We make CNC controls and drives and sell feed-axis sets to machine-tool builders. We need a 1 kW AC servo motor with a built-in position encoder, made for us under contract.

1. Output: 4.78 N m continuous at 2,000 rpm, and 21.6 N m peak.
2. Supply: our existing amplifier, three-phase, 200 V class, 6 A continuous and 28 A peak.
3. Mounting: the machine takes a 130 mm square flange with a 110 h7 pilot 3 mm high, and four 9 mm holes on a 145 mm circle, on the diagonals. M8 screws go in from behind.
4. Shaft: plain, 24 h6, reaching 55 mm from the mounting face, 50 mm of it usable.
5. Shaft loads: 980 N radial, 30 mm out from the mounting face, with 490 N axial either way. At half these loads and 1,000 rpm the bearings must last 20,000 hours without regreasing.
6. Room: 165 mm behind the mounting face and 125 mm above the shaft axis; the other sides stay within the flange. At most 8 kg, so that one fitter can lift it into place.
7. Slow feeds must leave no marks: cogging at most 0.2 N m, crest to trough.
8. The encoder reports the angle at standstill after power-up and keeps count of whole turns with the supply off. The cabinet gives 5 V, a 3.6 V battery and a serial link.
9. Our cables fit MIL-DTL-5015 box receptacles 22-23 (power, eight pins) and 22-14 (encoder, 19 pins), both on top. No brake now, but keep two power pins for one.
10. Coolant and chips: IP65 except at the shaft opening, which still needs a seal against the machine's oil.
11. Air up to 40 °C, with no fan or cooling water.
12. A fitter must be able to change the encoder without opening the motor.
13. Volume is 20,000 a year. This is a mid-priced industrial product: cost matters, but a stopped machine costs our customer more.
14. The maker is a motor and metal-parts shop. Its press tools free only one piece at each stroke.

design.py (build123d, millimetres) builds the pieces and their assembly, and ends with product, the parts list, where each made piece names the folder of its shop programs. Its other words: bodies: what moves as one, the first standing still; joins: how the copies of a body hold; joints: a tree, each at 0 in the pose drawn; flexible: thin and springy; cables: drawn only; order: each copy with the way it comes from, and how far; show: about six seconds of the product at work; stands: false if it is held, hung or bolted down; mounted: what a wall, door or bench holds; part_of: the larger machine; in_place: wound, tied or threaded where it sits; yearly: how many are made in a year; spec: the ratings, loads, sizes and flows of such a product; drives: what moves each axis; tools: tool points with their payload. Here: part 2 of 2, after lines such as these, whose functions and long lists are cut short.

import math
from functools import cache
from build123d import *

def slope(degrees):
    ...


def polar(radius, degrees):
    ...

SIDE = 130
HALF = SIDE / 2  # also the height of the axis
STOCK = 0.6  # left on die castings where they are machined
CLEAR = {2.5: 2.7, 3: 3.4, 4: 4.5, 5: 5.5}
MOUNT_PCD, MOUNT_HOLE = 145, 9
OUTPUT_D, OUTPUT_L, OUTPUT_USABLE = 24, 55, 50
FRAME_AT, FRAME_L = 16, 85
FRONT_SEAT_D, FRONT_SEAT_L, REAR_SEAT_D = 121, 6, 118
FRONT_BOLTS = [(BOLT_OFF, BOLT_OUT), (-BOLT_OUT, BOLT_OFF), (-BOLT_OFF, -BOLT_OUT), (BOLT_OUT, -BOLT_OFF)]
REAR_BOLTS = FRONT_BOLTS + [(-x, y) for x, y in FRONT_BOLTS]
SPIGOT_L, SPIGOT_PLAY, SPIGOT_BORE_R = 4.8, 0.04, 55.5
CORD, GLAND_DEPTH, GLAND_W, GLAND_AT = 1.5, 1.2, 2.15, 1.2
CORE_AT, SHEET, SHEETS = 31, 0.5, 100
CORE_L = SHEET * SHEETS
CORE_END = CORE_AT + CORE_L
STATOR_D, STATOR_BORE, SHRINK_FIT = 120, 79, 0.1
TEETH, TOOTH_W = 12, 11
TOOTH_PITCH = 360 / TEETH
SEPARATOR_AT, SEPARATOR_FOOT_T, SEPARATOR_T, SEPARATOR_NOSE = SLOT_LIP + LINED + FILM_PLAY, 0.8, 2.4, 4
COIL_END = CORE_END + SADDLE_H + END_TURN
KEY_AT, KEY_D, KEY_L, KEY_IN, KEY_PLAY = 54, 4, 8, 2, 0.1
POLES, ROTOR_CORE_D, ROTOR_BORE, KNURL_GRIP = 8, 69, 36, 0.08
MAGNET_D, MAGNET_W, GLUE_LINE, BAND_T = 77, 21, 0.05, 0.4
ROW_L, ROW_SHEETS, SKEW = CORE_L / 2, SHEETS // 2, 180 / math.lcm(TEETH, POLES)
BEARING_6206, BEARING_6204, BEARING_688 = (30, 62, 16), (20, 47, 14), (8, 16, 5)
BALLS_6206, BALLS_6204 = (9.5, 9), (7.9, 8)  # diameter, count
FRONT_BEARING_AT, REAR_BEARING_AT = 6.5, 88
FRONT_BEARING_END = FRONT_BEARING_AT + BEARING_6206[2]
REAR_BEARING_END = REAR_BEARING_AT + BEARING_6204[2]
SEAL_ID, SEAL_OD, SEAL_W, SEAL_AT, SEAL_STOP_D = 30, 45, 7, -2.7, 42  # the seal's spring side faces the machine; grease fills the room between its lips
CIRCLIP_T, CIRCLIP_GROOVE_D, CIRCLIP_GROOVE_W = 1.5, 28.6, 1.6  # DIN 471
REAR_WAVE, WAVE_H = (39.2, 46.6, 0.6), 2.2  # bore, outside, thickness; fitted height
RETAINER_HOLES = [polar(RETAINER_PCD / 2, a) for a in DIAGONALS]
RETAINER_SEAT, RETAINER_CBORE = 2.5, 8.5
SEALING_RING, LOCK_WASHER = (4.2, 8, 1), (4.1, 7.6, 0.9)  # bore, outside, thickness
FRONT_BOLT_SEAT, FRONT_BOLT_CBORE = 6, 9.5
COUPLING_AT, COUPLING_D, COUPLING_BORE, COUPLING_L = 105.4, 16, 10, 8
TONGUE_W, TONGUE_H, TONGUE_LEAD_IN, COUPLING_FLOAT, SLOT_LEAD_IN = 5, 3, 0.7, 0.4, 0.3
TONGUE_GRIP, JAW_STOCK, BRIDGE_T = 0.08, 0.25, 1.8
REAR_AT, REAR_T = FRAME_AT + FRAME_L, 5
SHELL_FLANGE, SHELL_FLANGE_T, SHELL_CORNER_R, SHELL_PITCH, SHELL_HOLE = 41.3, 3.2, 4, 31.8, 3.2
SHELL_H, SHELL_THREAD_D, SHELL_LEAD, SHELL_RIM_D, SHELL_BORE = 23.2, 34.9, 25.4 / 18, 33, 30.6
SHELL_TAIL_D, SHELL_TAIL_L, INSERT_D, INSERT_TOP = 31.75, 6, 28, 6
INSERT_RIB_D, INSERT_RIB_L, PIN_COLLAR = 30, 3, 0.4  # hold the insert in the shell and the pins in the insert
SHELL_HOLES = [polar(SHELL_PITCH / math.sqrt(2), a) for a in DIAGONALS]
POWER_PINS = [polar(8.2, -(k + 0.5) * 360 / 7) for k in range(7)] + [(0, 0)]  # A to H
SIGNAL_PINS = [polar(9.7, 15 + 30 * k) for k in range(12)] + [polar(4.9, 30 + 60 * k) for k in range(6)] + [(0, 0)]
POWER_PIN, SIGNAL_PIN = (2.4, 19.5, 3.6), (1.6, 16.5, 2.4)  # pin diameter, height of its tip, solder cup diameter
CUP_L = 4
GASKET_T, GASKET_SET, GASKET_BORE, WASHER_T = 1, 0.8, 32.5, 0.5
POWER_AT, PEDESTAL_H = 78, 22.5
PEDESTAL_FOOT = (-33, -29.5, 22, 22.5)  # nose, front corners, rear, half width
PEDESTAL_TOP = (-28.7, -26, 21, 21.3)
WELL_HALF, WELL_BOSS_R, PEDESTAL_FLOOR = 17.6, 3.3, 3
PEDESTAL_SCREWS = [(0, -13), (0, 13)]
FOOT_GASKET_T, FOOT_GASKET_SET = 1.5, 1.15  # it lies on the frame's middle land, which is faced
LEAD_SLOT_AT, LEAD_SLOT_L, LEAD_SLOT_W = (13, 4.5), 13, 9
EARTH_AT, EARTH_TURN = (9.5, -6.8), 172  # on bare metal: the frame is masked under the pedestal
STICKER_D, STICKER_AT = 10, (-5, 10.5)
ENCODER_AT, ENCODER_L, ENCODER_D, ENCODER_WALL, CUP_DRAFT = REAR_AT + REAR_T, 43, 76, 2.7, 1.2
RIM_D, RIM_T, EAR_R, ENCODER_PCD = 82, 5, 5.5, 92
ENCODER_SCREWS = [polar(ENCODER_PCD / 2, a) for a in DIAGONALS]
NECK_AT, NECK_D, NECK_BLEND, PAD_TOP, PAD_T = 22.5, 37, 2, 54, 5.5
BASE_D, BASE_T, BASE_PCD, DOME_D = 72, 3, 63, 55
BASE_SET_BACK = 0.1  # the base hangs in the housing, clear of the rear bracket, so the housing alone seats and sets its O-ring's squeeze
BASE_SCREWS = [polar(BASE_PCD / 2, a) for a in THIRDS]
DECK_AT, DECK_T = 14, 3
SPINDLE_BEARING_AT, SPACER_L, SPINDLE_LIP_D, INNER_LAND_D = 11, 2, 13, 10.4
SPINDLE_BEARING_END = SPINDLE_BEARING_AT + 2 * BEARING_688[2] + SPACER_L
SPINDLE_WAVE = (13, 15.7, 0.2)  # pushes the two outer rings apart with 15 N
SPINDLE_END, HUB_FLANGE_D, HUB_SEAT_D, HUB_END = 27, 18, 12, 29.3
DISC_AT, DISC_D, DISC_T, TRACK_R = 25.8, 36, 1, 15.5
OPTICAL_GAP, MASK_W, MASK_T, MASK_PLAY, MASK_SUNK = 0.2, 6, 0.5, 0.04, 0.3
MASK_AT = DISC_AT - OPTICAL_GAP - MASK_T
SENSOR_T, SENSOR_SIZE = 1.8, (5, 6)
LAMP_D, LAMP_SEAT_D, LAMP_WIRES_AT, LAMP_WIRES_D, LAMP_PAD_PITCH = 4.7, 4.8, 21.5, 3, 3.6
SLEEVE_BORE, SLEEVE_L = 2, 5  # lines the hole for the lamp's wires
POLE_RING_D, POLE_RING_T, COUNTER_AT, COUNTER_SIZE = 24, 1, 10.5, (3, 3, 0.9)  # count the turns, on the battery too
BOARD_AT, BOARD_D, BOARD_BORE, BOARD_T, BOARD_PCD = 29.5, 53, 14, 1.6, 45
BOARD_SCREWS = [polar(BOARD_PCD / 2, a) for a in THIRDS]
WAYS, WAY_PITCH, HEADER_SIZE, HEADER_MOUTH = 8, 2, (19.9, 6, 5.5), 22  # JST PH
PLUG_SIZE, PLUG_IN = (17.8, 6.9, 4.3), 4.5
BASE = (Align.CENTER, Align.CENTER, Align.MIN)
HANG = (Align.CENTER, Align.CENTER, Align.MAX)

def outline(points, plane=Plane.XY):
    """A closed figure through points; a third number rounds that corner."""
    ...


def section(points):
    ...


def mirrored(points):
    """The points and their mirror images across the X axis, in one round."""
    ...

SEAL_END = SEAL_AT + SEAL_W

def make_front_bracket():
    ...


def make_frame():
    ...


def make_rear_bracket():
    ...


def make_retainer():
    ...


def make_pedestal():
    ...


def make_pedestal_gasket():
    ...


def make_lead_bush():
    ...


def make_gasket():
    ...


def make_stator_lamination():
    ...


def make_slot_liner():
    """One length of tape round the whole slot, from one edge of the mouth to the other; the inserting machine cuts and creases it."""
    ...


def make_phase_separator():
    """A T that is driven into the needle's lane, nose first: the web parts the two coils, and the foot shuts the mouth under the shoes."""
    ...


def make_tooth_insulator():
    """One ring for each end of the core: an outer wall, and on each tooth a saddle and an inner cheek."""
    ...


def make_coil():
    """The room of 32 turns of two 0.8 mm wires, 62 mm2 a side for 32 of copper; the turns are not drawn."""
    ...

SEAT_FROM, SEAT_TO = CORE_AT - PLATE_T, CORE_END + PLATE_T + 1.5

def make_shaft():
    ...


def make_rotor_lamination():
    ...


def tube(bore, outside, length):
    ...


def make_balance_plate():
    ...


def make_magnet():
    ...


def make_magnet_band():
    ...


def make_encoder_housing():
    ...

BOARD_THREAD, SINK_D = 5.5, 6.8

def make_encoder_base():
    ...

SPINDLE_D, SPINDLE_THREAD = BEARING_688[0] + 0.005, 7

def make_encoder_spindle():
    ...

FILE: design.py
HUB_OUTSIDE = [(INNER_LAND_D / 2, SPINDLE_BEARING_END), (INNER_LAND_D / 2, DISC_AT - 1), (HUB_FLANGE_D / 2, DISC_AT - 1), (HUB_FLANGE_D / 2, DISC_AT),
               (HUB_SEAT_D / 2, DISC_AT), (HUB_SEAT_D / 2, HUB_END)]
HUB_BORE = [(SPINDLE_D / 2 + 0.31, SPINDLE_BEARING_END), (SPINDLE_D / 2 + 0.01, SPINDLE_BEARING_END + 0.3), (SPINDLE_D / 2 + 0.01, SPINDLE_END + 0.3), (CLEAR[3] / 2, SPINDLE_END + 0.3)]


def make_disc_hub():
    with BuildPart() as hub:
        revolve(section([*HUB_OUTSIDE, (CLEAR[3] / 2, HUB_END), *HUB_BORE[::-1]]), Axis.Z)
    return hub.part


INNER_SPACER = (8.1, INNER_LAND_D)  # bore, outside


def make_inner_spacer():
    return tube(*INNER_SPACER, SPACER_L)


JAW = (TONGUE_W - TONGUE_GRIP) / 2
# The slot for the shaft's tongue and the slot for the spindle's, each with X running into the ring
COUPLING_SLOTS = (Plane((0, 0, 0), x_dir=(0, 0, 1), z_dir=(1, 0, 0)), Plane((0, 0, COUPLING_L), x_dir=(0, 0, -1), z_dir=(0, 1, 0)))


@cache
def moulded_slot(plane):
    deep = COUPLING_L - BRIDGE_T
    with BuildPart() as slot:
        extrude(outline(mirrored([(0, JAW - JAW_STOCK), (deep, JAW - JAW_STOCK - deep * slope(1), 0.5)]), plane), COUPLING_D, both=True)
    return slot.part


@cache
def coupling_moulding():
    lean = COUPLING_L * slope(0.6)
    with BuildPart() as ring:
        revolve(section([(COUPLING_BORE / 2, 0), (COUPLING_D / 2, 0), (COUPLING_D / 2 - lean, COUPLING_L), (COUPLING_BORE / 2 + lean, COUPLING_L)]), Axis.Z)
        for plane in COUPLING_SLOTS:
            add(moulded_slot(plane), mode=Mode.SUBTRACT)
    return ring.part


def make_coupling_disc():
    jaws = mirrored([(0, JAW + SLOT_LEAD_IN), (SLOT_LEAD_IN, JAW), (TONGUE_H, JAW)])
    with BuildPart() as disc:
        add(coupling_moulding())
        for plane in COUPLING_SLOTS:
            extrude(outline(jaws, plane), COUPLING_D, both=True, mode=Mode.SUBTRACT)
    return disc.part


def make_encoder_board():
    with BuildPart() as board:
        add(tube(BOARD_BORE, BOARD_D, BOARD_T))
        with Locations(*BOARD_SCREWS):
            Hole(CLEAR[2.5] / 2)
    return board.part


# ---------------------------------------------------------------- Bought parts


def block(length, width, height):
    with BuildPart() as part:
        Box(length, width, height, align=BASE)
    return part.part


def make_cap_screw(size, length):
    """ISO 4762."""
    head, key = {3: (5.5, 2.5), 4: (7, 3), 5: (8.5, 4)}[size]
    with BuildPart() as screw:
        revolve(section([(0, -length), (0.38 * size, -length), (size / 2, 0.12 * size - length), (size / 2, 0), (head / 2, 0),
                         (head / 2, 0.9 * size), (0.45 * head, size), (0, size)]), Axis.Z)
        with BuildSketch(Plane.XY.offset(size)):
            RegularPolygon(key / 2, 6, major_radius=False)
        extrude(amount=-0.55 * size, mode=Mode.SUBTRACT)
    return screw.part


def make_pan_screw(size, length):
    """ISO 7045."""
    head, high = {2.5: (5, 2.1), 3: (5.6, 2.4), 4: (8, 3.1)}[size]
    with BuildPart() as screw:
        revolve(section([(0, -length), (0.38 * size, -length), (size / 2, 0.12 * size - length), (size / 2, 0), (head / 2, 0),
                         (head / 2, high, 0.55 * high), (0, high)]), Axis.Z)
        with BuildSketch(Plane.XY.offset(high)):
            Rectangle(0.5 * head, 0.12 * head)
            Rectangle(0.12 * head, 0.5 * head)
        extrude(amount=-0.6 * high, mode=Mode.SUBTRACT)
    return screw.part


def make_countersunk_screw(length):
    """ISO 10642, M3."""
    with BuildPart() as screw:
        revolve(section([(0, -length), (1.2, -length), (1.5, 0.3 - length), (1.5, -1.86), (3.36, 0), (0, 0)]), Axis.Z)
        with BuildSketch():
            RegularPolygon(1, 6, major_radius=False)
        extrude(amount=-1.3, mode=Mode.SUBTRACT)
    return screw.part


def make_inner_ring(bore, outside, width):
    return tube(bore, bore + 0.32 * (outside - bore), width)


def make_outer_ring(bore, outside, width):
    """The outer ring, with the balls, cage and seals as one body."""
    with BuildPart() as ring:
        add(tube(bore + 0.34 * (outside - bore), outside, width))
        chamfer(ring.edges().filter_by(GeomType.CIRCLE).sort_by(SortBy.RADIUS)[-2:], 0.3)
    return ring.part


def make_inner_ring_with_balls(bore, outside, width, ball, count):
    """The inner ring and its balls as one body, without the cage."""
    with BuildPart() as ring:
        add(make_inner_ring(bore, outside, width))
        with Locations((0, 0, width / 2)):
            with PolarLocations((bore + outside) / 4, count):
                Sphere(ball / 2)
    return ring.part


def make_sealed_outer_ring(bore, outside, width, ball):
    """The outer ring with its raceway and its two seals."""
    with BuildPart() as ring:
        add(make_outer_ring(bore, outside, width))
        with Locations((0, 0, width / 2)):
            Cylinder((bore + 0.68 * (outside - bore)) / 2, width - 2, mode=Mode.SUBTRACT)
            Torus((bore + outside) / 4, ball / 2 + 0.06, mode=Mode.SUBTRACT)
    return ring.part


def make_dowel(d, length):
    """ISO 2338."""
    with BuildPart() as dowel:
        Cylinder(d / 2, length, align=BASE)
        chamfer(dowel.edges().filter_by(GeomType.CIRCLE), 0.1 * d)
    return dowel.part


def make_split_ring(bore, outside, length):
    """A spring washer, as fitted."""
    with BuildPart() as ring:
        add(tube(bore, outside, length))
        Box(outside, 0.5, length, align=(Align.MIN, Align.CENTER, Align.MIN), mode=Mode.SUBTRACT)
    return ring.part


def make_o_ring(bore):
    with BuildPart() as ring:
        Torus((bore + CORD) / 2, CORD / 2)
    return ring.part


def make_oil_seal():
    r, room = SEAL_ID / 2, (SEAL_OD - SEAL_ID) / 2
    case = [(0.93, 0), (1, 0.1), (1, 0.9), (0.93, 1), (0.76, 1), (0.72, 0.95), (0.72, 0.28)]
    lips = [(0.3, 0.28), (0.25, 0.42), (0.3, 0.56), (0.3, 0.76), (0.36, 0.8), (0.36, 0.88), (0.3, 0.95), (0.23, 0.95), (0, 0.72), (0.205, 0.28), (0.2, 0.18), (0, 0.1), (0, 0.04), (0.22, 0)]
    with BuildPart() as seal:
        with BuildSketch(Plane.XZ):
            add(outline([*[(r + a * room, b * SEAL_W) for a, b in case], *[(r + a * SEAL_W, b * SEAL_W) for a, b in lips]]))
            with Locations((r + 0.34 * SEAL_W, 0.66 * SEAL_W)):
                Circle(0.07 * SEAL_W)  # garter spring
        revolve(axis=Axis.Z)
    return seal.part


def make_wave_washer(bore, outside, thickness, height):
    wave = (height - thickness) / 2
    rims = [Edge.make_spline([(*polar(d / 2, a), wave + wave * math.cos(math.radians(3 * a))) for a in range(0, 360, 10)], periodic=True) for d in (bore, outside)]
    with BuildPart() as washer:
        extrude(Face.make_surface_from_curves(*rims), amount=thickness, dir=(0, 0, 1))
    return washer.part


def make_circlip():
    inner, lug, back, lug_w, gap, hole = CIRCLIP_GROOVE_D / 2, 5, 3.5, 4, 4.2, 2
    across = (gap + lug_w) / 2
    with BuildPart() as ring:
        with BuildSketch() as flat:
            with Locations((0, 0.2 * back)):
                Circle(inner + 0.8 * back)
            with Locations((-across, -0.6 * inner), (across, -0.6 * inner)):
                Rectangle(lug_w, inner + lug, align=(Align.CENTER, Align.MAX))
            Circle(inner + lug, mode=Mode.INTERSECT)
            Circle(inner, mode=Mode.SUBTRACT)
            Rectangle(gap, inner + 2 * lug, align=(Align.CENTER, Align.MAX), mode=Mode.SUBTRACT)
            fillet(flat.vertices(), 0.15 * back)
            down = math.sqrt((inner + lug - hole) ** 2 - across**2)
            with Locations((-across, -down), (across, -down)):
                Circle(hole / 2, mode=Mode.SUBTRACT)
        extrude(amount=CIRCLIP_T)
    return ring.part


def make_receptacle_shell():
    """Box-mounting shell; the coupling thread's turns are drawn as rings."""
    crest, root, last = SHELL_THREAD_D / 2, SHELL_THREAD_D / 2 - 0.55 * SHELL_LEAD, SHELL_H - 2
    turns = [(r, last - (k + f) * SHELL_LEAD) for k in range(12) for r, f in ((root, 0), (crest, 0.35), (crest, 0.5), (root, 0.85))]
    with BuildPart() as shell:
        with BuildSketch():
            RectangleRounded(SHELL_FLANGE, SHELL_FLANGE, SHELL_CORNER_R)
            with Locations(*SHELL_HOLES):
                Circle(SHELL_HOLE / 2, mode=Mode.SUBTRACT)
        extrude(amount=SHELL_FLANGE_T)
        revolve(section([(0, SHELL_H), (SHELL_RIM_D / 2 - 0.3, SHELL_H), (SHELL_RIM_D / 2, SHELL_H - 0.3), (SHELL_RIM_D / 2, last), *turns,
                         (root, 0), (SHELL_TAIL_D / 2, 0), (SHELL_TAIL_D / 2, -SHELL_TAIL_L), (0, -SHELL_TAIL_L)]), Axis.Z)
        Hole(INSERT_D / 2)
        Cylinder(INSERT_RIB_D / 2, INSERT_RIB_L, align=BASE, mode=Mode.SUBTRACT)
        with Locations((0, 0, INSERT_TOP)):
            Cylinder(SHELL_BORE / 2, SHELL_H, align=BASE, mode=Mode.SUBTRACT)
        with Locations((SHELL_BORE / 2 - 0.5, 0, INSERT_TOP)):  # key
            Box(1.8, 2.4, SHELL_H - INSERT_TOP - 1.5, align=BASE)
    return shell.part


def make_insert(pins, pin):
    with BuildPart() as insert:
        with BuildSketch(Plane.XY.offset(-SHELL_TAIL_L)):
            Circle(INSERT_D / 2)
            with Locations(*pins):
                Circle(pin[0] / 2, mode=Mode.SUBTRACT)
        extrude(amount=SHELL_TAIL_L + INSERT_TOP)
        add(tube(INSERT_D - 1, INSERT_RIB_D, INSERT_RIB_L))
        with Locations(*pins):
            Cylinder(pin[0] / 2 + PIN_COLLAR, INSERT_RIB_L, align=BASE, mode=Mode.SUBTRACT)
    return insert.part


def make_contact(d, tip, cup):
    end = -SHELL_TAIL_L - CUP_L
    with BuildPart() as contact:
        revolve(section([(0, tip), (d / 2, tip, 0.45 * d), (d / 2, -SHELL_TAIL_L), (cup / 2, -SHELL_TAIL_L), (cup / 2, end),
                         (cup / 2 - 0.4, end), (cup / 2 - 0.4, -SHELL_TAIL_L - 1), (0, -SHELL_TAIL_L - 1)]), Axis.Z)
        Cylinder(d / 2 + PIN_COLLAR, INSERT_RIB_L, align=BASE)
    return contact.part


LUG_W, LUG_T, LUG_END, LUG_TUBE, LUG_BARREL = 8, 1.6, 14, 4.2, 7


def make_earth_terminal():
    with BuildPart() as lug:
        with BuildSketch():
            Circle(LUG_W / 2)
            with Locations((LUG_W / 4, 0)):
                Rectangle(LUG_W / 2 + 0.2, LUG_W)
            Circle(4.3 / 2, mode=Mode.SUBTRACT)
        extrude(amount=LUG_T)
        with BuildSketch(Plane.YZ.offset(LUG_W / 2)):
            with Locations((0, LUG_T / 2)):
                RectangleRounded(LUG_W, LUG_T, 0.2 * LUG_T)
        with BuildSketch(Plane.YZ.offset(LUG_END - LUG_BARREL)):
            with Locations((0, LUG_TUBE / 2)):
                RectangleRounded(LUG_TUBE, LUG_TUBE, LUG_TUBE / 2 - 0.02)
        loft()
        with BuildSketch(Plane.YZ.offset(LUG_END - LUG_BARREL)):
            with Locations((0, LUG_TUBE / 2)):
                Circle(LUG_TUBE / 2)
        extrude(amount=LUG_BARREL)
        with BuildSketch(Plane.YZ.offset(LUG_END)):
            with Locations((0, LUG_TUBE / 2)):
                Circle(2.6 / 2)
        extrude(amount=-LUG_BARREL, mode=Mode.SUBTRACT)
    return lug.part


LAMP_FLANGE_T, LAMP_LEAD_L, LAMP_LEAD_PITCH = 1, 4, 2.5
LAMP_CAN_H, LENS_D, LENS_H = 6, 4.2, 1.5


def make_lamp():
    """A point source in a TO-46 can, at the focus of the collimating lens in the can's end."""
    with BuildPart() as lamp:
        revolve(section([(0, 0), (2.7, 0), (2.7, LAMP_FLANGE_T), (LAMP_D / 2, LAMP_FLANGE_T), (LAMP_D / 2, LAMP_CAN_H), (0, LAMP_CAN_H)]), Axis.Z)
        with Locations((0, 0, LAMP_CAN_H + LENS_H - LENS_D / 2)):
            Sphere(LENS_D / 2)
        with GridLocations(LAMP_LEAD_PITCH, 0, 2, 1):
            Box(0.5, 0.5, LAMP_LEAD_L, align=HANG)
    return lamp.part


def make_header():
    """Side entry; the mouth lies on Y = 0 and faces +Y."""
    with BuildPart() as header:
        Box(*HEADER_SIZE, align=(Align.CENTER, Align.MAX, Align.MIN))
        with Locations((0, 0, HEADER_SIZE[2] / 2)):
            Box(PLUG_SIZE[0] + 0.1, 2 * PLUG_IN, PLUG_SIZE[2] + 0.1, mode=Mode.SUBTRACT)
        with Locations((0, 0, HEADER_SIZE[2])):  # keyway
            Box(8.2, 2 * PLUG_IN, 2, mode=Mode.SUBTRACT)
    return header.part


def make_plug():
    with BuildPart() as plug:
        Box(*PLUG_SIZE, align=(Align.CENTER, Align.MIN, Align.CENTER))
        with Locations((0, 0, PLUG_SIZE[2] / 2)):  # key
            Box(8, PLUG_SIZE[1], 0.6, align=(Align.CENTER, Align.MIN, Align.MIN))
    return plug.part


def make_sticker():
    with BuildPart() as sticker:
        Cylinder(STICKER_D / 2, 0.15, align=BASE)
    return sticker.part


# ---------------------------------------------------------------- Places


def station(x, turn=0):
    """On the motor's axis, with Z to the rear and Y up."""
    return Location(Plane((x, 0, HALF), x_dir=(0, 1, 0), z_dir=(1, 0, 0))) * Rot(0, 0, turn)


OVER = Rot(180, 0, 0)
ENCODER = station(ENCODER_AT)
PEDESTAL = Pos(POWER_AT, 0, SIDE)
POWER_SHELL = PEDESTAL * Pos(0, 0, PEDESTAL_H + GASKET_SET)
SIGNAL_SHELL = Pos(ENCODER_AT + NECK_AT, 0, HALF + PAD_TOP + GASKET_SET)
SHELLS = (POWER_SHELL, SIGNAL_SHELL)
EARTH = PEDESTAL * Pos(EARTH_AT) * Rot(0, 0, EARTH_TURN)
HEADER = ENCODER * Pos(0, HEADER_MOUTH, BOARD_AT + BOARD_T)
PLUG = HEADER * Pos(0, -PLUG_IN, HEADER_SIZE[2] / 2)
LAMP = ENCODER * Pos(-TRACK_R, 0, DECK_AT - LAMP_FLANGE_T) * Rot(0, 0, 90)
PEDESTAL_LEAN = (PEDESTAL_FOOT[3] - PEDESTAL_TOP[3]) / (PEDESTAL_H + STOCK)
STICKER = PEDESTAL * Location(Plane((STICKER_AT[0], (STICKER_AT[1] + STOCK) * PEDESTAL_LEAN - PEDESTAL_FOOT[3], STICKER_AT[1]), z_dir=(0, -1, PEDESTAL_LEAN)))
TOOTH_ANGLES = [k * TOOTH_PITCH for k in range(TEETH)]
POLE_ANGLES = [k * 360 / POLES for k in range(POLES)]
SLOT_PLACES = [station(CORE_AT + CORE_L / 2, a + TOOTH_PITCH / 2) for a in TOOTH_ANGLES]
MAGNET_PLACES = [(row, a + (row - 0.5) * SKEW) for row in range(2) for a in POLE_ANGLES]  # north and south in turn
SPINDLE_BEARINGS = [ENCODER * Pos(0, 0, SPINDLE_BEARING_AT + k * (BEARING_688[2] + SPACER_L)) for k in range(2)]

if __name__ == "__main__":
    stator_lamination, rotor_lamination, balance_plate = make_stator_lamination(), make_rotor_lamination(), make_balance_plate()
    liner, separator, insulator, coil, magnet = make_slot_liner(), make_phase_separator(), make_tooth_insulator(), make_coil(), make_magnet()
    shell, gasket, power_pin, signal_pin = make_receptacle_shell(), make_gasket(), make_contact(*POWER_PIN), make_contact(*SIGNAL_PIN)
    front_bolt, rear_bolt, retainer_screw = make_cap_screw(5, 20), make_cap_screw(5, 16), make_cap_screw(4, 25)
    encoder_screw, pedestal_screw, base_screw = make_cap_screw(4, 10), make_cap_screw(4, 8), make_countersunk_screw(8)
    power_screw, signal_screw, shell_washer, board_screw = make_cap_screw(3, 10), make_pan_screw(3, 10), tube(3.2, 7, WASHER_T), make_pan_screw(2.5, 6)
    small_inner, small_outer, sealing_ring = make_inner_ring(*BEARING_688), make_outer_ring(*BEARING_688), tube(*SEALING_RING)
    assembly = Compound(children=[
        station(FRAME_AT) * make_frame(),  # Frame-1
        station(0) * make_front_bracket(),  # Front bracket-1
        station(REAR_AT) * make_rear_bracket(),  # Rear bracket-1
        *[station(FRONT_BOLT_SEAT) * Pos(p) * OVER * front_bolt for p in FRONT_BOLTS],  # Front bolt
        *[station(REAR_AT + REAR_T) * Pos(p) * rear_bolt for p in REAR_BOLTS],  # Rear bolt
        station(FRAME_AT + GLAND_AT + GLAND_W / 2) * make_o_ring(FRONT_SEAT_D - 2 * GLAND_DEPTH),  # Front O ring-1
        station(REAR_AT - GLAND_AT - GLAND_W / 2) * make_o_ring(REAR_SEAT_D - 2 * GLAND_DEPTH),  # Rear O ring-1
        station(SEAL_END) * OVER * make_oil_seal(),  # Oil seal-1
        *[station(CORE_AT + k * SHEET) * stator_lamination for k in range(SHEETS)],  # Stator lamination
        *[place * liner for place in SLOT_PLACES],  # Slot liner
        *[place * insulator for place in (station(CORE_AT) * OVER, station(CORE_END))],  # Tooth insulator
        *[station(CORE_AT + CORE_L / 2, a) * coil for a in TOOTH_ANGLES],  # Coil
        *[place * Location(Plane((SEPARATOR_AT, 0, 0), x_dir=(0, -1, 0), z_dir=(1, 0, 0))) * separator for place in SLOT_PLACES],  # Phase separator
        station(0) * make_shaft(),  # Shaft-1
        *[station(CORE_AT + k * SHEET) * rotor_lamination for k in range(ROW_SHEETS)],  # Rotor lamination
        *[station(CORE_AT + (k + 1) * SHEET) * OVER * rotor_lamination for k in range(ROW_SHEETS, SHEETS)],  # Rotor lamination
        *[station(x) * balance_plate for x in (SEAT_FROM, CORE_END)],  # Balance plate
        *[station(CORE_AT + row * ROW_L + GLUE_LINE, a) * magnet for row, a in MAGNET_PLACES],  # Magnet
        station(CORE_AT) * make_magnet_band(),  # Magnet band-1
        station(FRONT_BEARING_AT) * make_inner_ring_with_balls(*BEARING_6206, *BALLS_6206),  # Front bearing inner-1
        station(FRONT_BEARING_AT) * make_sealed_outer_ring(*BEARING_6206, BALLS_6206[0]),  # Front bearing outer-1
        station(FRONT_BEARING_AT - CIRCLIP_T) * make_circlip(),  # Circlip-1
        station(FRONT_BEARING_END) * make_retainer(),  # Bearing retainer-1
        *[station(RETAINER_SEAT) * Pos(p) * OVER * sealing_ring for p in RETAINER_HOLES],  # Sealing ring
        *[station(RETAINER_SEAT - SEALING_RING[2]) * Pos(p) * OVER * retainer_screw for p in RETAINER_HOLES],  # Retainer screw
        station(REAR_BEARING_AT) * make_inner_ring_with_balls(*BEARING_6204, *BALLS_6204),  # Rear bearing inner-1
        station(REAR_BEARING_AT) * make_sealed_outer_ring(*BEARING_6204, BALLS_6204[0]),  # Rear bearing outer-1
        station(REAR_BEARING_END) * make_wave_washer(*REAR_WAVE, WAVE_H),  # Wave washer-1
        Pos(KEY_AT, 0, HALF + STATOR_D / 2 - KEY_IN) * make_dowel(KEY_D, KEY_L),  # Stator pin-1
        PEDESTAL * Pos(LEAD_SLOT_AT) * OVER * make_lead_bush(),  # Lead bush-1
        PEDESTAL * Pos(0, 0, (FOOT_GASKET_SET - FOOT_GASKET_T) / 2) * make_pedestal_gasket(),  # Pedestal gasket-1
        PEDESTAL * make_pedestal(),  # Pedestal-1
        *[PEDESTAL * Pos(*p, PEDESTAL_FLOOR) * pedestal_screw for p in PEDESTAL_SCREWS],  # Pedestal screw
        STICKER * make_sticker(),  # Sticker-1
        EARTH * make_earth_terminal(),  # Earth terminal-1
        EARTH * Pos(0, 0, LUG_T) * make_split_ring(*LOCK_WASHER),  # Earth washer-1
        EARTH * Pos(0, 0, LUG_T + LOCK_WASHER[2]) * make_cap_screw(4, 8),  # Earth screw-1
        *[s * Pos(0, 0, -(GASKET_T + GASKET_SET) / 2) * gasket for s in SHELLS],  # Receptacle gasket
        POWER_SHELL * shell,  # Power receptacle-1
        POWER_SHELL * make_insert(POWER_PINS, POWER_PIN),  # Power insert-1
        *[POWER_SHELL * Pos(p) * power_pin for p in POWER_PINS],  # Power pin
        SIGNAL_SHELL * shell,  # Encoder receptacle-1
        SIGNAL_SHELL * make_insert(SIGNAL_PINS, SIGNAL_PIN),  # Signal insert-1
        *[SIGNAL_SHELL * Pos(p) * signal_pin for p in SIGNAL_PINS],  # Signal pin
        *[POWER_SHELL * Pos(*p, SHELL_FLANGE_T) * shell_washer for p in SHELL_HOLES],  # Power washer
        *[POWER_SHELL * Pos(*p, SHELL_FLANGE_T + WASHER_T) * power_screw for p in SHELL_HOLES],  # Power screw
        *[SIGNAL_SHELL * Pos(*p, SHELL_FLANGE_T) * shell_washer for p in SHELL_HOLES],  # Signal washer
        *[SIGNAL_SHELL * Pos(*p, SHELL_FLANGE_T + WASHER_T) * signal_screw for p in SHELL_HOLES],  # Signal screw
        station(COUPLING_AT) * make_coupling_disc(),  # Coupling disc-1
        ENCODER * make_encoder_housing(),  # Encoder housing-1
        *[ENCODER * Pos(*p, RIM_T) * encoder_screw for p in ENCODER_SCREWS],  # Encoder screw
        ENCODER * Pos(0, 0, GLAND_DEPTH / 2) * make_o_ring(BASE_D - SPIGOT_PLAY),  # Encoder O ring-1
        ENCODER * make_encoder_base(),  # Encoder base-1
        *[ENCODER * Pos(*p, BASE_SET_BACK + SINK_D / 2 - 3.36) * OVER * base_screw for p in BASE_SCREWS],  # Base screw
        ENCODER * Rot(0, 0, 90) * make_encoder_spindle(),  # Encoder spindle-1
        *[place * small_inner for place in SPINDLE_BEARINGS],  # Spindle bearing inner
        *[place * small_outer for place in SPINDLE_BEARINGS],  # Spindle bearing outer
        SPINDLE_BEARINGS[0] * Pos(0, 0, BEARING_688[2]) * make_inner_spacer(),  # Inner spacer-1
        SPINDLE_BEARINGS[0] * Pos(0, 0, BEARING_688[2]) * make_wave_washer(*SPINDLE_WAVE, SPACER_L),  # Spindle spring-1
        ENCODER * make_disc_hub(),  # Disc hub-1
        ENCODER * Pos(0, 0, HUB_END) * make_pan_screw(3, 8),  # Hub screw-1
        ENCODER * Pos(0, 0, DISC_AT) * tube(HUB_SEAT_D + 0.1, DISC_D, DISC_T),  # Code disc-1
        ENCODER * Pos(0, 0, DISC_AT + DISC_T) * tube(HUB_SEAT_D + 0.1, POLE_RING_D, POLE_RING_T),  # Pole ring-1
        LAMP * make_lamp(),  # Infrared LED-1
        ENCODER * Pos(-LAMP_WIRES_AT, 0, DECK_AT + (DECK_T - SLEEVE_L) / 2) * tube(SLEEVE_BORE, LAMP_WIRES_D, SLEEVE_L),  # Wire sleeve-1
        ENCODER * Pos(-TRACK_R, 0, MASK_AT) * block(MASK_W, MASK_W, MASK_T),  # Mask-1
        ENCODER * Pos(-TRACK_R, 0, BOARD_AT - SENSOR_T) * block(*SENSOR_SIZE, SENSOR_T),  # Photo sensor-1
        ENCODER * Pos(COUNTER_AT, 0, BOARD_AT) * OVER * block(*COUNTER_SIZE),  # Turn counter-1
        ENCODER * Pos(0, 0, BOARD_AT) * make_encoder_board(),  # Encoder board-1
        *[ENCODER * Pos(*p, BOARD_AT + BOARD_T) * board_screw for p in BOARD_SCREWS],  # Board screw
        HEADER * make_header(),  # Board header-1
        PLUG * make_plug(),  # Harness plug-1
    ])


# ---------------------------------------------------------------- Wiring


def wire(d, colour, *points):
    """A lead through (place, direction) pairs on the fixed body."""
    return {"d": d, "finish": f"{colour} plastic", "through": [["body", [round(v, 2) for v in p], [round(v, 3) for v in Vector(w).normalized()]] for p, w in points]}


def spot(place, *point):
    return (place * Pos(*point)).position


def behind_coils(radius, angle, lift):
    return spot(station(COIL_END + lift), *polar(radius, angle), 0)


def link(radius, first, last):
    """A sleeved link along the rear coil ends, from the coil at one angle to the coil at another."""
    count = round((last - first) / (TOOTH_PITCH / 2))
    angles = [first + k * TOOTH_PITCH / 2 for k in range(count + 1)]
    return wire(1.6, "white", *[(behind_coils(radius, a, 0.8 if a in (first, last) else 1.3), (0, *polar(1, a + 90))) for a in angles])


def cup(shell_place, pin):
    return spot(shell_place, *pin, -SHELL_TAIL_L - CUP_L + 1)


def slack_loop(radius, *stops):
    """Points of a loop in the pedestal's well, at (angle, height, rise); a negative radius runs clockwise."""
    return [(spot(PEDESTAL * Pos(LOOP_AT), *polar(abs(radius), a), z), (*polar(math.copysign(1, radius), a + 90), rise)) for a, z, rise in stops]


def up_the_bush(y):
    return [(spot(PEDESTAL, LEAD_RISE, y, z), UP) for z in (-6, 1.5)]


def harness_wire(colour, x, pin):
    """Soldered to the receptacle on the bench; its fold lets the plug reach out of the housing's mouth to the board."""
    back = BOARD_AT + BOARD_T + HEADER_SIZE[2] / 2
    fold = [((x, FOLD_AT - FOLD_R, back), UP), ((x, FOLD_AT, back - FOLD_R), FRONT), ((x, FOLD_AT, FOLD_END + FOLD_R), FRONT),
            ((x, FOLD_AT + FOLD_R, FOLD_END), UP), ((x, FOLD_AT + 2 * FOLD_R, FOLD_END + FOLD_R), REAR),
            ((x, FOLD_AT + 2 * FOLD_R, NECK_AT + pin[0] - 6), REAR)]
    return wire(0.9, colour, (spot(PLUG, x, PLUG_SIZE[1], 0), UP), *[(spot(ENCODER, *p), way) for p, way in fold], (cup(SIGNAL_SHELL, pin), UP))


UP, REAR, FRONT = (0, 0, 1), (1, 0, 0), (-1, 0, 0)
LEAD_D, LEAD_RISE, LOOP_AT, LOOP_H = 2.1, 14.7, (-3, 0), 8.7
FOLD_AT, FOLD_END, FOLD_R = 30.5, 12.5, 3.5
# The coils of a phase lie three teeth apart; the phases start at the top and end in the star
COIL_LINKS = [link(radius, start + 90 * k, start + 90 * (k + 1)) for radius, start in ((44, 60), (46, 90), (48, 120)) for k in range(3)]
STAR_LINKS = [link(50.5, a, a + TOOTH_PITCH) for a in (-TOOTH_PITCH, 0)]

# Each lead makes a loop in the pedestal, so that the receptacle can be lifted to solder it
PHASE_LEADS = [
    wire(LEAD_D, "red", (behind_coils(50.5, 60, 1.3), (0.1, -1, 0.4)), (spot(PEDESTAL, LEAD_RISE, 11.5, -14.5), (0, -1, 0.7)), *up_the_bush(7),
         (spot(PEDESTAL, 7.5, 8.8, LOOP_H), (-1, 0.3, 0)), *slack_loop(11.4, (90, LOOP_H, 0), (180, LOOP_H, 0), (270, LOOP_H, 0)), (cup(POWER_SHELL, POWER_PINS[0]), (0.2, 0.7, 1))),
    wire(LEAD_D, "white", (behind_coils(49, 90, 1.5), (0.1, 0.7, 1)), *up_the_bush(4.5),
         (spot(PEDESTAL, 7.5, 6.2, LOOP_H), (-1, 0.3, 0)), *slack_loop(9.1, (90, LOOP_H, 0), (180, LOOP_H, 0), (255, 10, 0.3)), (cup(POWER_SHELL, POWER_PINS[1]), (0.7, 0.3, 1))),
    wire(LEAD_D, "black", (behind_coils(50.5, 120, 1.3), (0.1, 1, 0.4)), (spot(PEDESTAL, LEAD_RISE, -4.5, -13.5), (0, 1, 0.25)), *up_the_bush(2),
         (spot(PEDESTAL, 7.5, 3.7, LOOP_H), (-1, 0.3, 0)), *slack_loop(6.8, (90, LOOP_H, 0), (180, 9.5, 0.25)), (cup(POWER_SHELL, POWER_PINS[2]), (0.9, -0.15, 0.9))),
]
EARTH_LEAD = wire(LEAD_D, "green", *[(spot(EARTH, LUG_END - back, 0, LUG_TUBE / 2), (*polar(1, EARTH_TURN), 0)) for back in (3, 0)],
                  (spot(PEDESTAL, -10.3, 2, 3.5), (0, 1, 0.15)), (spot(PEDESTAL, -3.5, 8.5, 4.8), (1, 0, 0.1)), (spot(PEDESTAL, 3.2, 2, 6.2), (0, -1, 0.3)),
                  (spot(PEDESTAL, -2.5, -3.7, 10), (-1, 0, 0.5)), (cup(POWER_SHELL, POWER_PINS[3]), (-0.5, 0.8, 0.7)))
HARNESS_PINS = [SIGNAL_PINS[k] for k in (9, 10, 11, 17, 12, 0, 1, 2)]
HARNESS = [harness_wire(colour, (k - (WAYS - 1) / 2) * WAY_PITCH, pin)
           for k, (colour, pin) in enumerate(zip(("green", "yellow", "violet", "blue", "grey", "orange", "black", "red"), HARNESS_PINS))]
LAMP_WIRES = [wire(0.7, colour, (spot(LAMP, way * LAMP_LEAD_PITCH / 2, 0, -LAMP_LEAD_L), FRONT),
                   (spot(ENCODER, -(TRACK_R + LAMP_WIRES_AT) / 2, way * 0.9, DECK_AT - 8), (0, -1, 0)),
                   *[(spot(ENCODER, -LAMP_WIRES_AT, way * 0.5, z), REAR) for z in (DECK_AT - 5, DECK_AT + SLEEVE_L)],
                   (spot(ENCODER, -LAMP_WIRES_AT, way * LAMP_PAD_PITCH / 2, BOARD_AT), REAR)) for way, colour in ((1, "red"), (-1, "black"))]


# ---------------------------------------------------------------- Product


def copies(name, count, first=1):
    return [f"{name}-{k}" for k in range(first, first + count)]


def put(names, way, travel):
    return {"put": [names] if isinstance(names, str) else names, "from": list(way), "travel": travel}


def stack(name, sheets):
    """The stamping die lays each sheet on the last and bonds it, so a core leaves the press as one part."""
    return {"group": name, "steps": [{"put": [sheets[0]]}, *[put(sheet, REAR, 5) for sheet in sheets[1:]]]}


def made(folder, material, finish):
    return {"folder": folder, "material": material, "finish": finish}


def bought(name, material, finish, grams):
    return {"bought": name, "material": material, "finish": finish, "grams": grams}


PAINT = "#38383c paint"
POWER_RECEPTACLE = "box receptacle MIL-DTL-5015 22-23P, 8 pins size 12, 250 V 23 A"
SIGNAL_RECEPTACLE = "box receptacle MIL-DTL-5015 22-14P, 19 pins size 16"
FRONT_BEARING, REAR_BEARING = "ball bearing 6206-2RS, 30 x 62 x 16", "ball bearing 6204-2RS, 20 x 47 x 14"
STATOR_STACK, ROTOR_STACK = copies("Stator lamination", SHEETS), copies("Rotor lamination", SHEETS)
SEPARATORS, COILS, MAGNETS = copies("Phase separator", TEETH), copies("Coil", TEETH), copies("Magnet", len(MAGNET_PLACES))
LINERS, INSULATORS = copies("Slot liner", TEETH), copies("Tooth insulator", 2)
ROTOR_ROWS = {"front stack": ROTOR_STACK[:ROW_SHEETS], "rear stack": ROTOR_STACK[ROW_SHEETS:]}
POWER_PARTS = ["Power receptacle-1", "Power insert-1", *copies("Power pin", len(POWER_PINS))]
SIGNAL_PARTS = ["Encoder receptacle-1", "Signal insert-1", *copies("Signal pin", len(SIGNAL_PINS))]

product = {
    "name": "AC servo motor",
    "yearly": 20000,
    "part_of": "CNC machine tool",
    "stands": False,
    "mounted": ["Front bracket-1"],
    "pieces": {
        "Frame": made("frame", "aluminium 6063-T6", PAINT),
        "Front bracket": made("front_bracket", "aluminium A380", PAINT),
        "Rear bracket": made("rear_bracket", "aluminium A380", PAINT),
        "Pedestal": made("pedestal", "aluminium A380", PAINT),
        "Bearing retainer": made("bearing_retainer", "structural steel S355", "zinc steel"),
        "Stator lamination": made("stator_lamination", "electrical steel M400-50A", "steel"),
        "Phase separator": made("phase_separator", "PBT-GF30 V0", "#d8cc98 plastic"),
        "Tooth insulator": made("tooth_insulator", "PBT-GF30 V0", "#d8cc98 plastic"),
        "Shaft": made("shaft", "steel C45", "bright steel"),
        "Rotor lamination": made("rotor_lamination", "electrical steel M400-50A", "steel"),
        "Balance plate": made("balance_plate", "aluminium 5052-H32", "aluminium"),
        "Receptacle gasket": made("receptacle_gasket", "rubber NBR", "black rubber"),
        "Pedestal gasket": made("pedestal_gasket", "rubber NBR", "black rubber"),
        "Lead bush": made("lead_bush", "PBT-GF30 V0", "#d8cc98 plastic"),
        "Encoder housing": made("encoder_housing", "aluminium A380", PAINT),
        "Encoder base": made("encoder_base", "aluminium A380", "aluminium"),
        "Encoder spindle": made("encoder_spindle", "stainless steel 303", "stainless steel"),
        "Disc hub": made("disc_hub", "aluminium 6061-T6", "aluminium"),
        "Inner spacer": made("inner_spacer", "stainless steel 303", "stainless steel"),
        "Coupling disc": made("coupling_disc", "PPS-GF40", "#6b5a40 plastic"),
        "Encoder board": made("encoder_board", "FR4", "green plastic"),
        "Coil": bought("enamelled copper winding wire 2 x 0.8 mm, class F, 5 m", "copper", "copper", 45),
        "Slot liner": bought("slot insulation tape, aramid-polyester laminate 0.25 x 56, class F, 49 mm", "aramid laminate", "white plastic", 0.8),
        "Magnet": bought("sintered NdFeB arc magnet N38SH, 21 x 4 x 25", "neodymium iron boron", "nickel", 15.7),
        "Magnet band": bought("resin glass banding tape 0.2 x 25", "glass fibre", "#c8c49a plastic", 9),
        "Front bearing inner": bought(FRONT_BEARING, "steel", "bright steel", 92),
        "Front bearing outer": bought(FRONT_BEARING, "steel", "bright steel", 108),
        "Rear bearing inner": bought(REAR_BEARING, "steel", "bright steel", 46),
        "Rear bearing outer": bought(REAR_BEARING, "steel", "bright steel", 60),
        "Spindle bearing inner": {"bought": "BEARING 688"},
        "Spindle bearing outer": {"bought": "BEARING 688"},
        "Circlip": bought("shaft circlip DIN 471 30 x 1.5, groove 28.6 x 1.6", "spring steel", "blackened spring steel", 3.2),
        "Wave washer": {**bought("wave spring washer for bearing 6204, 46.6 x 39.2 x 0.6, 3.3 high when free, 90 N at 2.2", "spring steel", "bright steel", 2.3), "flexible": True},
        "Spindle spring": {**bought("wave spring washer for bearing 688, 15.7 x 13 x 0.2, 2.5 high when free, 15 N at 2", "spring steel", "bright steel", 0.1), "flexible": True},
        "Oil seal": bought("rotary shaft seal 30 x 45 x 7, type AS, nbr", "rubber", "black rubber", 14),
        "Front O ring": {"bought": "ORING 118x1.5"},
        "Rear O ring": {"bought": "ORING 115x1.5"},
        "Encoder O ring": {"bought": "ORING 70x1.5"},  # stretched on the encoder's base, so that it stays there
        "Front bolt": {"bought": "ISO4762 M5x20", "finish": "blackened steel"},
        "Rear bolt": {"bought": "ISO4762 M5x16", "finish": "blackened steel"},
        "Retainer screw": {"bought": "ISO4762 M4x25"},
        "Pedestal screw": {"bought": "ISO4762 M4x8"},
        "Earth screw": {"bought": "ISO4762 M4x8"},
        "Encoder screw": {"bought": "ISO4762 M4x10", "finish": "blackened steel"},
        "Power screw": {"bought": "ISO4762 M3x10", "finish": "blackened steel"},
        "Power washer": {"bought": "ISO7089 M3", "finish": "blackened steel"},
        "Signal screw": {"bought": "ISO7045 M3x10"},
        "Signal washer": {"bought": "ISO7089 M3"},
        "Base screw": {"bought": "ISO10642 M3x8"},
        "Hub screw": {"bought": "ISO7045 M3x8"},
        "Board screw": {"bought": "ISO7045 M2.5x6"},
        "Stator pin": {"bought": "ISO2338 4x8"},
        "Sealing ring": bought("flat sealing ring DIN 7603 4 x 8 x 1, copper, for M4", "copper", "copper", 0.3),
        "Earth washer": bought("spring lock washer M4, DIN 127 B, 4.1 x 7.6 x 0.9", "spring steel", "zinc steel", 0.2),
        "Earth terminal": bought("bare ring terminal 2.5 mm2, M4", "copper, tinned", "tin", 1.2),
        "Power receptacle": bought(POWER_RECEPTACLE, "aluminium", "#3c3c40 paint", 24),
        "Power insert": bought(POWER_RECEPTACLE, "bakelite", "black plastic", 9),
        "Power pin": bought(POWER_RECEPTACLE, "brass", "silver", 1.2),
        "Encoder receptacle": bought(SIGNAL_RECEPTACLE, "aluminium", "#66666a paint", 24),
        "Signal insert": bought(SIGNAL_RECEPTACLE, "bakelite", "black plastic", 9),
        "Signal pin": bought(SIGNAL_RECEPTACLE, "brass", "silver", 0.5),
        "Sticker": bought("self-adhesive foil label, 10 mm round", "aluminium", "aluminium", 0.03),
        "Code disc": bought("chrome-on-glass absolute encoder disc 36 x 12 x 1, nonius tracks of 1024, 1023 and 992 lines", "glass", "clear", 2.3),
        "Mask": bought("chrome-on-glass encoder reticle 6 x 6 x 0.5, four phase windows a track", "glass", "clear", 0.05),
        "Photo sensor": bought("absolute photodiode array chip with amplifiers, sine and cosine of three nonius tracks, 3.3 V", "epoxy", "black plastic", 0.1),
        "Infrared LED": bought("point-source infrared LED with collimating lens, TO-46, beam parallel within 2 degrees, 850 nm, 1.5 V 0.03 W", "steel", "nickel", 0.35),
        "Wire sleeve": bought("silicone insulating sleeve 2 x 3, 5 mm", "silicone", "white rubber", 0.03),
        "Pole ring": bought("bonded ferrite encoder ring magnet 24 x 12 x 1, 16 poles", "ferrite", "black plastic", 1.2),
        "Turn counter": bought("battery-buffered Hall turn counter chip, 3.3 V, 10 uA on its battery pin", "epoxy", "black plastic", 0.03),
        "Board header": bought("JST PH header S8B-PH-SM4-TB, 8 ways, 2 A", "PA6", "white plastic", 0.9),
        "Harness plug": bought("JST PH plug PHR-8, 8 ways, 2 A", "PA6", "white plastic", 0.5),
    },
    "bodies": {  # the coupling disc also slides a little on its tongues, and the encoder spindle turns on its own bearings
        "body": ["Frame-1"],
        "rotor": ["Shaft-1", *ROTOR_STACK, *copies("Balance plate", 2), *MAGNETS, "Magnet band-1", "Front bearing inner-1", "Circlip-1", "Rear bearing inner-1",
                  "Coupling disc-1", "Encoder spindle-1", *copies("Spindle bearing inner", 2), "Inner spacer-1", "Disc hub-1", "Hub screw-1", "Code disc-1", "Pole ring-1"],
    },
    "joins": [  # all screws but the earth screw are locked by a compound in their threads; it is listed only for the one that turns
        *[[a, b, "glue"] for sheets in (STATOR_STACK, *ROTOR_ROWS.values()) for a, b in zip(sheets, sheets[1:])],  # the strip's bonding varnish
        # The frame is shrunk on hot over a heat-resistant retaining compound, which carries torque, thrust and heat once the frame is above 90 C
        *[[sheet, "Frame-1", join] for sheet in STATOR_STACK for join in ("press", "glue")],
        ["Stator pin-1", "Frame-1", "press"],
        *[[ring, sheet, "glue"] for ring, sheet in zip(INSULATORS, (STATOR_STACK[0], STATOR_STACK[-1]))],
        *[[winding, ring, "glue"] for winding in COILS for ring in INSULATORS],
        *[[part, winding, "glue"] for part, winding in zip(LINERS + SEPARATORS, 2 * COILS)],
        ["Lead bush-1", "Frame-1", "glue"],  # silicone adhesive, which also fixes the leads in the bush
        *[[sheet, "Shaft-1", "press"] for sheet in [*ROTOR_STACK, *copies("Balance plate", 2)]],  # on the knurl
        *[[pole, ROTOR_STACK[row * ROW_SHEETS + ROW_SHEETS // 2], "glue"] for pole, (row, _) in zip(MAGNETS, MAGNET_PLACES)],
        *[["Magnet band-1", pole, "glue"] for pole in MAGNETS],
        ["Front bearing inner-1", "Shaft-1", "press"],
        ["Rear bearing inner-1", "Shaft-1", "press"],
        ["Circlip-1", "Shaft-1", "snap"],  # spread with pliers
        ["Oil seal-1", "Front bracket-1", "press"],
        ["Sticker-1", "Pedestal-1", "glue"],
        *[[ring, "Encoder spindle-1", "press"] for ring in copies("Spindle bearing inner", 2)],
        *[[ring, "Encoder base-1", "glue"] for ring in copies("Spindle bearing outer", 2)],  # retaining compound, which sets while the spring preloads them
        ["Hub screw-1", "Encoder spindle-1", "glue"],
        ["Code disc-1", "Disc hub-1", "glue"],  # centred on its track before the glue sets
        ["Infrared LED-1", "Encoder base-1", "glue"],
        ["Wire sleeve-1", "Encoder base-1", "glue"],
        ["Pole ring-1", "Code disc-1", "glue"],
        ["Mask-1", "Encoder base-1", "glue"],  # set to the tracks' radius before the glue sets
        ["Photo sensor-1", "Encoder board-1", "solder"],
        ["Turn counter-1", "Encoder board-1", "solder"],
        ["Board header-1", "Encoder board-1", "solder"],
        ["Harness plug-1", "Board header-1", "press"],  # held by its contacts and a small detent, and pulled out by hand
    ],
    "joints": [{"name": "shaft", "type": "hinge", "on": "body", "moves": "rotor", "at": [0, 0, HALF], "axis": [1, 0, 0]}],
    # 128 turns a phase, 0.46 ohm hot. With hot magnets: 5.1 N m at 6 A, 21.7 at 28 A, 0.12 of cogging from crest to trough.
    # At 2,000 rpm it generates 100 V between lines and needs 136 V at peak current. Any coil and magnet stand for all of them
    "drives": [{"joint": "shaft", "by": ["Coil-1", "Magnet-1"], "rated": 4.78, "peak": 21.6, "speed": 12000, "brake": False}],
    "tools": [{"on": "Shaft-1", "at": [-30, 0, HALF], "payload_kg": 100}],
    # Power: three phases from the amplifier in the cabinet, 200 V class, 6 A rated and 28 A peak, on pins A, B, C, by the red, white and black leads (1.5 mm2, PTFE) to the coils.
    # Earth: pin D, by the green lead to its own screw in the frame. Pins G and H are kept for a brake.
    # Encoder: 5 V 0.15 A from the amplifier, ground, 3.6 V battery, shield, request pair and data pair, by the eight-wire harness to J1 of the board.
    # The 5 V feeds the board, and by two wires the infrared LED. The battery feeds the turn counter alone, 10 uA.
    # The stop button, contactor and breaker are in the cabinet.
    "cables": [*PHASE_LEADS, EARTH_LEAD, *COIL_LINKS, *STAR_LINKS, *HARNESS, *LAMP_WIRES],
    "order": [
        stack("stator core", STATOR_STACK),
        *[stack(name, sheets) for name, sheets in ROTOR_ROWS.items()],
        {"group": "stator", "steps": [
            {"put": ["@stator core"]},
            put(INSULATORS[0], FRONT, 15),
            put(INSULATORS[1], REAR, 15),
            put(LINERS, REAR, 70),
            *[{"put": [winding], "in_place": "wound"} for winding in COILS],
            put(SEPARATORS, REAR, 75),
        ]},
        {"group": "front bracket", "steps": [  # the retainer is laid on and screwed down in the open
            {"put": ["Front bracket-1"]},
            put(["Front bearing inner-1", "Front bearing outer-1"], REAR, 25),
            put("Bearing retainer-1", REAR, 10),
            put(copies("Sealing ring", 4), FRONT, 10),
            put(copies("Retainer screw", 4), FRONT, 35),
            put("Front O ring-1", REAR, 15),
        ]},
        {"group": "rotor", "steps": [
            {"put": ["Shaft-1"]},
            *[put(part, REAR, 85) for part in ("Balance plate-1", "@front stack", "@rear stack", "Balance plate-2")],
            *[put(pole, (0, *polar(1, a)), 15) for pole, (_, a) in zip(MAGNETS, MAGNET_PLACES)],
            {"put": ["Magnet band-1"], "in_place": "wound"},
            put(["Rear bearing inner-1", "Rear bearing outer-1"], REAR, 25),
            put("@front bracket", FRONT, 85),  # a sleeve through the seal's bore presses on the inner ring
            put("Circlip-1", FRONT, 65),
        ]},
        {"group": "rear bracket", "steps": [
            {"put": ["Rear bracket-1"]},
            put("Rear O ring-1", FRONT, 15),
            put("Wave washer-1", FRONT, 20),
        ]},
        {"group": "spindle", "steps": [
            {"put": ["Encoder spindle-1"]},
            put(["Spindle bearing inner-1", "Spindle bearing outer-1"], REAR, 20),
            put("Inner spacer-1", REAR, 15),
            put("Spindle spring-1", REAR, 15),
            put(["Spindle bearing inner-2", "Spindle bearing outer-2"], REAR, 15),
        ]},
        {"group": "board", "steps": [
            {"put": ["Encoder board-1"]},
            put("Photo sensor-1", FRONT, 10),
            put("Turn counter-1", FRONT, 10),
            put("Board header-1", REAR, 10),
        ]},
        {"group": "encoder housing", "steps": [  # the receptacle comes with its harness, whose plug drops down the neck
            {"put": ["Encoder housing-1"]},
            put("Receptacle gasket-2", UP, 10),
            put(SIGNAL_PARTS, UP, 20),
            put(copies("Signal washer", 4), UP, 25),
            put(copies("Signal screw", 4), UP, 35),
        ]},
        {"group": "encoder", "steps": [
            {"put": ["Encoder base-1"]},
            put("@spindle", FRONT, 35),
            put("Wire sleeve-1", REAR, 20),
            put("Infrared LED-1", FRONT, 30),
            put("Mask-1", REAR, 10),
            put("Disc hub-1", REAR, 15),
            put("Hub screw-1", REAR, 15),
            put("Code disc-1", REAR, 15),
            put("Pole ring-1", REAR, 15),
            put("@board", REAR, 15),
            put(copies("Board screw", 3), REAR, 15),
            put("Harness plug-1", UP, 25),
            put("@encoder housing", REAR, 45),
            put(copies("Base screw", 3), FRONT, 15),
            put("Encoder O ring-1", FRONT, 10),
        ]},
        {"put": ["Frame-1"]},
        put("Stator pin-1", UP, 15),
        put("@stator", FRONT, 85),
        put("Lead bush-1", UP, 15),
        put("@rotor", FRONT, 100),
        put(copies("Front bolt", 4), FRONT, 35),
        put("@rear bracket", REAR, 30),
        put(copies("Rear bolt", 8), REAR, 25),
        put("Oil seal-1", FRONT, 65),
        put("Earth terminal-1", UP, 10),
        put("Earth washer-1", UP, 10),
        put("Earth screw-1", UP, 15),
        put("Pedestal gasket-1", UP, 15),
        put("Pedestal-1", UP, 15),
        put(copies("Pedestal screw", 2), UP, 35),
        put("Receptacle gasket-1", UP, 10),
        put(POWER_PARTS, UP, 20),
        put(copies("Power washer", 4), UP, 25),
        put(copies("Power screw", 4), UP, 35),
        put("Coupling disc-1", REAR, 15),
        put("@encoder", REAR, 20),
        put(copies("Encoder screw", 4), REAR, 50),
        put("Sticker-1", (0, -1, 0), 50),
    ],
    "show": [{"move": {"shaft": 90}, "seconds": 0.7}, {"move": {"shaft": -90}, "seconds": 0.8},
             {"move": {"shaft": 1080}, "seconds": 2.5, "steady": True}, {"move": {"shaft": 0}, "seconds": 2}],
    "spec": {
        "grams": 7000,
        "size": [OUTPUT_L + ENCODER_AT + ENCODER_L, SIDE, SIDE + PEDESTAL_H + GASKET_SET + SHELL_H],
        "volts": 200,
        "ip": 65,
        "mates": [["Front bracket-1", f"PCD {MOUNT_PCD}"]],
        "loads": [{"on": "Shaft-1", "newtons": 980, "way": [0, 0, -1], "at": [-30, 0, HALF]},
                  {"on": "Shaft-1", "newtons": 490, "way": [1, 0, 0], "at": [-OUTPUT_L, 0, HALF]},
                  {"joint": "shaft", "newton_metres": 21.6}],
    },
}
